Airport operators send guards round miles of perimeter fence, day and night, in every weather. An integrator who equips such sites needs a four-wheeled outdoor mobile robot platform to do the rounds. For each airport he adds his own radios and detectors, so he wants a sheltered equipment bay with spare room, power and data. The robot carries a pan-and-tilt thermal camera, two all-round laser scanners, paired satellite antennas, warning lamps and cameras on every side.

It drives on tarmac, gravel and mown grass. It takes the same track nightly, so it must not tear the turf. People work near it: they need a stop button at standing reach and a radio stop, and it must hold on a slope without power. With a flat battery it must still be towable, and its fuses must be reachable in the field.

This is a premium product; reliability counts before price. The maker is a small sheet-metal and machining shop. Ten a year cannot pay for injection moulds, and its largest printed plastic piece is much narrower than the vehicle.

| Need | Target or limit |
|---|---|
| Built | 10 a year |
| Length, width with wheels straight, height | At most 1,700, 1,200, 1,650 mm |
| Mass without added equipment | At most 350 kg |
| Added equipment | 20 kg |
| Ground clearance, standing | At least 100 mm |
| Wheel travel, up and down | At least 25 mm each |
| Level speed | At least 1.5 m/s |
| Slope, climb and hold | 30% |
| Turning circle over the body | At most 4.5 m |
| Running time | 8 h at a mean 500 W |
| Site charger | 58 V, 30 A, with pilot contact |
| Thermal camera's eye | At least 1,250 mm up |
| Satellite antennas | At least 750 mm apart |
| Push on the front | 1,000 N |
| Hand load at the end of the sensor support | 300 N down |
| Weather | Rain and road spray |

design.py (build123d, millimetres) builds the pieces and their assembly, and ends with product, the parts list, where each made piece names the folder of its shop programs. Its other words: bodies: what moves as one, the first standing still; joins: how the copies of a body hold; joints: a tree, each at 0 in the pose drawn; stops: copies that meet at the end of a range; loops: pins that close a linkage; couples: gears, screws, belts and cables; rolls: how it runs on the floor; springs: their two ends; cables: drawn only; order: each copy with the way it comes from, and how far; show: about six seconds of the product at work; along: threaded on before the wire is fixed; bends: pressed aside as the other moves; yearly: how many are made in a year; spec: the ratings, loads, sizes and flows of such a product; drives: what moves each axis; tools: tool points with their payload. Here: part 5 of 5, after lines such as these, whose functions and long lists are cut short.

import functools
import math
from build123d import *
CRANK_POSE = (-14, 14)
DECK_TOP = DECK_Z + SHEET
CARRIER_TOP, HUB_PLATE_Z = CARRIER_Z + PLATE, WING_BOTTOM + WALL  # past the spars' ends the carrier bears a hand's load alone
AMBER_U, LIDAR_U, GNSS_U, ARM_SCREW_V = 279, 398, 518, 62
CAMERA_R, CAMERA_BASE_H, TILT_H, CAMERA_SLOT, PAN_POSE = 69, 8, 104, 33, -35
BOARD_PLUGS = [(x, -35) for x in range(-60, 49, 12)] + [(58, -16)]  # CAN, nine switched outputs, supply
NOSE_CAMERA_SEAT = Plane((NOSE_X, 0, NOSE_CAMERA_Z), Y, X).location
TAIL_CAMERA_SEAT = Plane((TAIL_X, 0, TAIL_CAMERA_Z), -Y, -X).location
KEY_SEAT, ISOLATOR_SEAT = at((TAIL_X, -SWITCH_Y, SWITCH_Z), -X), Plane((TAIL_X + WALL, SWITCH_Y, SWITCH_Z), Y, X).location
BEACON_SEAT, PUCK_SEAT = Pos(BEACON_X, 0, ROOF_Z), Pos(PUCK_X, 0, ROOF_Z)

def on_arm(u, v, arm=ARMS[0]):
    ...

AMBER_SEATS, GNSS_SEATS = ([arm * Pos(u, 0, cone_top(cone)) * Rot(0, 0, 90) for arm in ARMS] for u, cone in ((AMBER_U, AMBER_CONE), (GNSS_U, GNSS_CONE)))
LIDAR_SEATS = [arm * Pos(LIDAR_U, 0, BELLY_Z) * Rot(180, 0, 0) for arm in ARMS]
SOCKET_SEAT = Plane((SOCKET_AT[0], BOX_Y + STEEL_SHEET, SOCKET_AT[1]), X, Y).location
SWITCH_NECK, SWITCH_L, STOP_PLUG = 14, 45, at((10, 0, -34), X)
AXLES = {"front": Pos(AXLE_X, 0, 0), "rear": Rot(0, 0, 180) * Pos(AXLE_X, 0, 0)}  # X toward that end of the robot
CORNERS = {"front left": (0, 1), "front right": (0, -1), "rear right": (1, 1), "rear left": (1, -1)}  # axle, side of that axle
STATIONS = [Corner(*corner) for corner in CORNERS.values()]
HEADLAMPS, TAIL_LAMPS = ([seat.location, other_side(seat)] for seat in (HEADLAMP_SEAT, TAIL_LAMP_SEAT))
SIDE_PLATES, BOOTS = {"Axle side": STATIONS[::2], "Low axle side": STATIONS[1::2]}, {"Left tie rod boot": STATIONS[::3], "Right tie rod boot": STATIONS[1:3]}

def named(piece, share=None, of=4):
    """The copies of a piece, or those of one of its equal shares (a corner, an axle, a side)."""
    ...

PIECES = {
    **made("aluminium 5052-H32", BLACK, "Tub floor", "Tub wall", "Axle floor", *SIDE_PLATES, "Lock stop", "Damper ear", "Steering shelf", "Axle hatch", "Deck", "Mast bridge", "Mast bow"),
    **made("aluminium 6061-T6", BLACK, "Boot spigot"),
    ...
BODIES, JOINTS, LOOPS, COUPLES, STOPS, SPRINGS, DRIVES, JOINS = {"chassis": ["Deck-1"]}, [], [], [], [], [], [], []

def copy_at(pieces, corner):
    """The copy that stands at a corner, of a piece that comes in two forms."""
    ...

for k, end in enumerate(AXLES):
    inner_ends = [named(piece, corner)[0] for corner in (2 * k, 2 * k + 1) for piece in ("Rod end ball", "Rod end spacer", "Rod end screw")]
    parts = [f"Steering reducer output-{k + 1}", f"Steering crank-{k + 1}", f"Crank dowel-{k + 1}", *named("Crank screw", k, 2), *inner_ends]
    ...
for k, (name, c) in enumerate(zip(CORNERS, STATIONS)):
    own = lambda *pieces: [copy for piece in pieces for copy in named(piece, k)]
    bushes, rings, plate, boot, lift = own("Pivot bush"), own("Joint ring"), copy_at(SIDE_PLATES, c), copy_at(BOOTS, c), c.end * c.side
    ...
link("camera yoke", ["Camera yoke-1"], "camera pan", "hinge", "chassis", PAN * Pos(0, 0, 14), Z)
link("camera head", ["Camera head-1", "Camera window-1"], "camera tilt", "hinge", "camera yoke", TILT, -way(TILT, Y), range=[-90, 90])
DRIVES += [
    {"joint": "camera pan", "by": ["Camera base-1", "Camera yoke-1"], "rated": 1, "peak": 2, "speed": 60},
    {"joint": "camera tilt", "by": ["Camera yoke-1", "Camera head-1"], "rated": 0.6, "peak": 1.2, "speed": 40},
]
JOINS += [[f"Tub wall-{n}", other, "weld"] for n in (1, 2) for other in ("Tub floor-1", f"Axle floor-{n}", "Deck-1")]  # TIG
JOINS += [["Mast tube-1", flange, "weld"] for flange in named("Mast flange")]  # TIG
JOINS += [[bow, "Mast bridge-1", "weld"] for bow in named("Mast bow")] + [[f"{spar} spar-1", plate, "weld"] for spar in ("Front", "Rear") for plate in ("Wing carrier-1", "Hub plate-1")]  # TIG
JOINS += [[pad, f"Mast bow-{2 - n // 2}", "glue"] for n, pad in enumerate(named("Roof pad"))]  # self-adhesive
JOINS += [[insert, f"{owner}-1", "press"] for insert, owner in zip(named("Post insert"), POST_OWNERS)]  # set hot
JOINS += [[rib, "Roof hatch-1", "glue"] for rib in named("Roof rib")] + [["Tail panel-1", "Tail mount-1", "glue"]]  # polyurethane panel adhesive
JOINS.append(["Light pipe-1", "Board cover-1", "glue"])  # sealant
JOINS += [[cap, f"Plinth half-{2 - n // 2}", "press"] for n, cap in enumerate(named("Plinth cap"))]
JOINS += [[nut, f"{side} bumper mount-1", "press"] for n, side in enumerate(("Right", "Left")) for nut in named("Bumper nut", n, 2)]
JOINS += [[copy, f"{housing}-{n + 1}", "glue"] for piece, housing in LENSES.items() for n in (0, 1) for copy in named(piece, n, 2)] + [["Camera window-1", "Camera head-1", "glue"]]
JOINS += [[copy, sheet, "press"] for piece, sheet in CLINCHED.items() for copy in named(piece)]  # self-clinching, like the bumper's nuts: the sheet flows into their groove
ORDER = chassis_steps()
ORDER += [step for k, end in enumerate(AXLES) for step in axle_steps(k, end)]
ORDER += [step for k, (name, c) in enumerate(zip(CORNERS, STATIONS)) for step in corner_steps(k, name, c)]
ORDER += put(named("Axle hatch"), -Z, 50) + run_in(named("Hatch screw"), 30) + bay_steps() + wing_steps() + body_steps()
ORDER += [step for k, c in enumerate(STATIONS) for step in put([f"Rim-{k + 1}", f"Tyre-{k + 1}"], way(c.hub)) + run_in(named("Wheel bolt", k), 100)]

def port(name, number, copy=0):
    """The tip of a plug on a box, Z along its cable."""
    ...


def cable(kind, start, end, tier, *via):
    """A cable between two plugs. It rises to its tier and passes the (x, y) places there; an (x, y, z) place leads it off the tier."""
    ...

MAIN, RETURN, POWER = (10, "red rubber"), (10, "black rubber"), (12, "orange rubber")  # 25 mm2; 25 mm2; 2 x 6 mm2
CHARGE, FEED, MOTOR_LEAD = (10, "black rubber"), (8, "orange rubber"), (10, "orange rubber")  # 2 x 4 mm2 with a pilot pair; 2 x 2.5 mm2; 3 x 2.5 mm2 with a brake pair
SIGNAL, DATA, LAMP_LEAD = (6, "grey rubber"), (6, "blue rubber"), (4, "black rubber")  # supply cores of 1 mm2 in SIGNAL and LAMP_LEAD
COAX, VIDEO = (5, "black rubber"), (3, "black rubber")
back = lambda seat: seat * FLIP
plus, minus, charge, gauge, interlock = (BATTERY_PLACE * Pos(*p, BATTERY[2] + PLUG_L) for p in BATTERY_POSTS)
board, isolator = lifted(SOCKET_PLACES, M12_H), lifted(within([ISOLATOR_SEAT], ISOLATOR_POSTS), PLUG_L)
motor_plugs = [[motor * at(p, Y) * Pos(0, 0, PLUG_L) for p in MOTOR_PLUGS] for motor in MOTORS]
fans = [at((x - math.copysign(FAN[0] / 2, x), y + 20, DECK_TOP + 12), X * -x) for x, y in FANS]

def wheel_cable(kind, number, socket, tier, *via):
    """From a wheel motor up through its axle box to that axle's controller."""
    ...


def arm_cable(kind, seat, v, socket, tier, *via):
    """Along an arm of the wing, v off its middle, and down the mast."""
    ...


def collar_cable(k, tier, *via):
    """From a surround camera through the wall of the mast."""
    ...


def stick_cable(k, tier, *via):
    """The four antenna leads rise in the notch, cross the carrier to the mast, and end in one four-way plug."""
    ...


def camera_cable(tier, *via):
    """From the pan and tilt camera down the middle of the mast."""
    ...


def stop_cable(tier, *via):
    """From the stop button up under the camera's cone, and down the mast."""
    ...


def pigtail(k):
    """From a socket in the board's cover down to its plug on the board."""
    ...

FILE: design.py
# Supply rails, all floating from the chassis
#   51.2 V: battery with its 125 A fuse, isolator, fuse box. It feeds both converters (fused 10 A), the spare outlet (fused 5 A), and through the contactor the three motor controllers (fused 50 A).
#   24 V, 12.5 A: converter. Computer 5 A; safety relay, radio stop, contactor coil, charger of the brake release unit, and by the drive bus the six brakes, 4.5 A.
#   12 V, 20 A: converter. Network switch with lidars, camera, router and navigation receiver, 6 A, and its two spare ports, 1 A each; vehicle board with lamps and fans, 6.5 A.
# Wheel motors 1 to 4 (17 A, 34 A peak from the battery): a drive controller for each axle; phases and brake by MOTOR_LEAD, encoder and thermistor by SIGNAL.
# Steering motors 5 and 6: the steering controller, by the same two cables each. Their absolute encoders keep the steering angle with the power off.
# Stop button and radio stop: two channels each into the safety relay. By the drive bus (CAN, safe torque off, 24 V) it stops the motors and drops the brakes, then opens the contactor.
# Key switch, wired through the brake release unit: OFF and TOW hold the safety relay open; TOW also lifts the four wheel brakes from the unit's own cells, with the main battery dead.
# Battery: its gauge reports charge, current and cell temperature to the computer by CAN. Its interlock contact holds the safety relay open while the charging socket's pilot is made.
# Lidars, pan and tilt camera, router, navigation receiver: network switch, DATA with their 12 V. GNSS and LTE antennas: COAX. Wi-Fi antennas: thin coaxial leads, like VIDEO.
# Nose, tail and four surround cameras: computer, VIDEO with their supply. Lamps, beacon, flashers and fans: one switch each on the vehicle board, LAMP_LEAD to a socket in its cover.
# Every lead is plugged at both ends, and its plug passes each hole on its way.
# Runs that lie together are tied into looms; the ties, and the spare length for lifting a panel, are not drawn
CABLES = [
    cable(MAIN, plus, isolator[1], 602, (-170, -190)),
    cable(MAIN, isolator[0], port("Fuse box", 0), 582, (-595, 35)),
    cable(RETURN, minus, port("Fuse box", 5), 630),
    cable(MAIN, port("Fuse box", 1), port("Contactor", 2), 601, (-465, -5), (-415, 40)),
    cable(MAIN, port("Contactor", 1), port("Fuse box", 2), 538, (-475, 50)),
    cable(POWER, port("Fuse box", 8), port("Drive controller", 2, 1), 642, (-330, -175)),
    cable(POWER, port("Fuse box", 7), port("Drive controller", 4, 0), 599, (-75, 0), (20, -185)),
    cable(POWER, port("Fuse box", 6), port("Steering controller", 2), 623, (-340, -385)),
    cable(FEED, port("Fuse box", 4), port("Converter 24 V", 1), 583),
    cable(FEED, port("Fuse box", 3), port("Converter 12 V", 1), 604),
    cable(CHARGE, back(SOCKET_SEAT), charge, 610, (450, 180), (150, 180)),
    cable(SIGNAL, port("Converter 24 V", 0), port("Computer", 10), 592, (200, 185)),
    cable(SIGNAL, port("Converter 24 V", 2), port("Safety relay", 2), 604),
    cable(SIGNAL, port("Converter 12 V", 0), port("Network switch", 8), 566, (-120, 205)),
    cable(SIGNAL, port("Converter 12 V", 2), board[10], 614),
    stop_cable(620, (-70, -75)),
    cable(SIGNAL, back(KEY_SEAT * Pos(0, 0, -SWITCH_L)), port("Brake release unit", 3), 652),
    cable(SIGNAL, port("Brake release unit", 2), port("Safety relay", 0), 586),
    cable(SIGNAL, port("Brake release unit", 1), port("Drive controller", 7, 1), 586),
    cable(SIGNAL, port("Brake release unit", 0), port("Drive controller", 7, 0), 611),
    cable(SIGNAL, gauge, port("Computer", 9), 586),
    cable(SIGNAL, interlock, port("Safety relay", 4), 639),
    cable(SIGNAL, port("Radio stop receiver", 0), port("Safety relay", 3), 564, (-325, -145)),
    cable(SIGNAL, port("Safety relay", 1), port("Contactor", 0), 596),
    cable(SIGNAL, port("Safety relay", 5), port("Drive controller", 0, 1), 565),
    cable(SIGNAL, port("Drive controller", 1, 1), port("Drive controller", 5, 0), 586),
    cable(SIGNAL, port("Drive controller", 6, 0), port("Steering controller", 0), 564),
    cable(SIGNAL, port("Steering controller", 1), port("Computer", 2), 596),
    cable(SIGNAL, port("Computer", 8), board[0], 619, (-275, 200)),
    cable(DATA, port("Computer", 0), port("Network switch", 4), 582, (470, 235)),
    cable(DATA, port("Router", 0), port("Network switch", 3), 586, (235, 150)),
    cable(DATA, port("Navigation receiver", 2), port("Network switch", 2), 596),
    cable(COAX, back(PUCK_SEAT), port("Router", 1), 586),
    wheel_cable(MOTOR_LEAD, 0, 1, 620),
    wheel_cable(SIGNAL, 0, 0, 590),
    wheel_cable(MOTOR_LEAD, 1, 3, 634),
    wheel_cable(SIGNAL, 1, 2, 562),
    wheel_cable(MOTOR_LEAD, 2, 5, 540),
    wheel_cable(SIGNAL, 2, 6, 535),
    wheel_cable(MOTOR_LEAD, 3, 3, 596, (-195, -175)),
    wheel_cable(SIGNAL, 3, 4, 562),
    cable(MOTOR_LEAD, motor_plugs[4][0], port("Steering controller", 5), 634),
    cable(SIGNAL, motor_plugs[4][1], port("Steering controller", 6), 604),
    cable(MOTOR_LEAD, motor_plugs[5][0], port("Steering controller", 3), 527, (-260, -155)),
    cable(SIGNAL, motor_plugs[5][1], port("Steering controller", 4), 611, (195, -220)),
    camera_cable(638, (-20, -70)),
    arm_cable(DATA, LIDAR_SEATS[0], -9, port("Network switch", 6), 634, (205, 80)),
    arm_cable(DATA, LIDAR_SEATS[1], -9, port("Network switch", 7), 602, (190, 35)),
    arm_cable(COAX, GNSS_SEATS[0], 9, port("Navigation receiver", 0), 610, (165, -50)),
    arm_cable(COAX, GNSS_SEATS[1], 9, port("Navigation receiver", 1), 632, (110, -25), (405, -195)),
    arm_cable(LAMP_LEAD, AMBER_SEATS[0], 0, board[7], 641, (-215, 160)),
    arm_cable(LAMP_LEAD, AMBER_SEATS[1], 0, board[8], 636, (-10, 168)),
    collar_cable(0, 622, (10, 166)),
    collar_cable(1, 638),
    collar_cable(2, 559),
    collar_cable(3, 634, (10, 166)),
    stick_cable(0, 560),
    stick_cable(1, 538),
    stick_cable(2, 566),
    stick_cable(3, 556),
    cable(VIDEO, back(NOSE_CAMERA_SEAT), port("Computer", 1), 576, (640, 0)),
    cable(VIDEO, back(TAIL_CAMERA_SEAT), port("Computer", 3), 617, (-65, 105)),
    cable(LAMP_LEAD, back(HEADLAMPS[0]), board[5], 639),
    cable(LAMP_LEAD, back(HEADLAMPS[1]), board[6], 632, (170, -190)),
    cable(LAMP_LEAD, back(TAIL_LAMPS[0]), board[1], 608, (-605, 310)),
    cable(LAMP_LEAD, back(TAIL_LAMPS[1]), board[9], 611, (-585, -180)),
    cable(LAMP_LEAD, back(BEACON_SEAT), board[2], 680),
    cable(LAMP_LEAD, fans[0], board[4], 628, (155, 330)),
    cable(LAMP_LEAD, fans[1], board[3], 607),
    *[pigtail(k) for k in range(len(BOARD_PLUGS))],
]

ROLL = 900
STRAIGHT = {f"{end} steering": -angle for end, angle in zip(AXLES, CRANK_POSE)}

product = {
    "name": "Four-wheel-steer patrol robot",
    "yearly": 10,
    "pieces": PIECES,
    "bodies": BODIES,
    "joins": JOINS,
    "joints": JOINTS,
    "loops": LOOPS,
    "couples": COUPLES,
    "stops": STOPS,
    "springs": SPRINGS,
    "bends": [[copy_at(BOOTS, c), rod] for c, rod in zip(STATIONS, named("Tie rod"))],
    "drives": DRIVES,
    "tools": [{"on": "Deck-1", "at": [0, 0, DECK_TOP], "payload_kg": 20}],  # further equipment in the bay; the robot has no tool point
    "rolls": {"along": [1, 0, 0], "wheels": [[f"{name} hub", f"Tyre-{k + 1}"] for k, name in enumerate(CORNERS)]},
    "cables": CABLES,
    "order": ORDER,
    "show": [
        {"move": {**STRAIGHT, "camera pan": -PAN_POSE}, "seconds": 1},
        {"light": True, "seconds": 0.3},
        {"move": {"roll": ROLL, "camera pan": 125}, "seconds": 2},
        {"move": {"front steering": 42, "rear steering": -42, "camera tilt": 35}, "seconds": 1.2},
        {"move": {"front steering": 0, "rear steering": 0, "camera pan": 0, "camera tilt": 0}, "seconds": 1.2},
    ],
    "spec": {
        "grams": 299000, "volts": 51.2, "watts": 500, "run_hours": 8,
        "loads": [
            {"on": "Bumper-1", "newtons": 1000, "way": [-1, 0, 0]},
            {"on": "Wing carrier-1", "newtons": 300, "way": [0, 0, -1], "at": [*on_arm(GNSS_U + 30, 0), CARRIER_TOP]},
            *[{"joint": drive["joint"], "newton_metres": drive["rated"]} for drive in DRIVES if drive["joint"] in ("front steering", "front left drive")],
        ],
    },
}
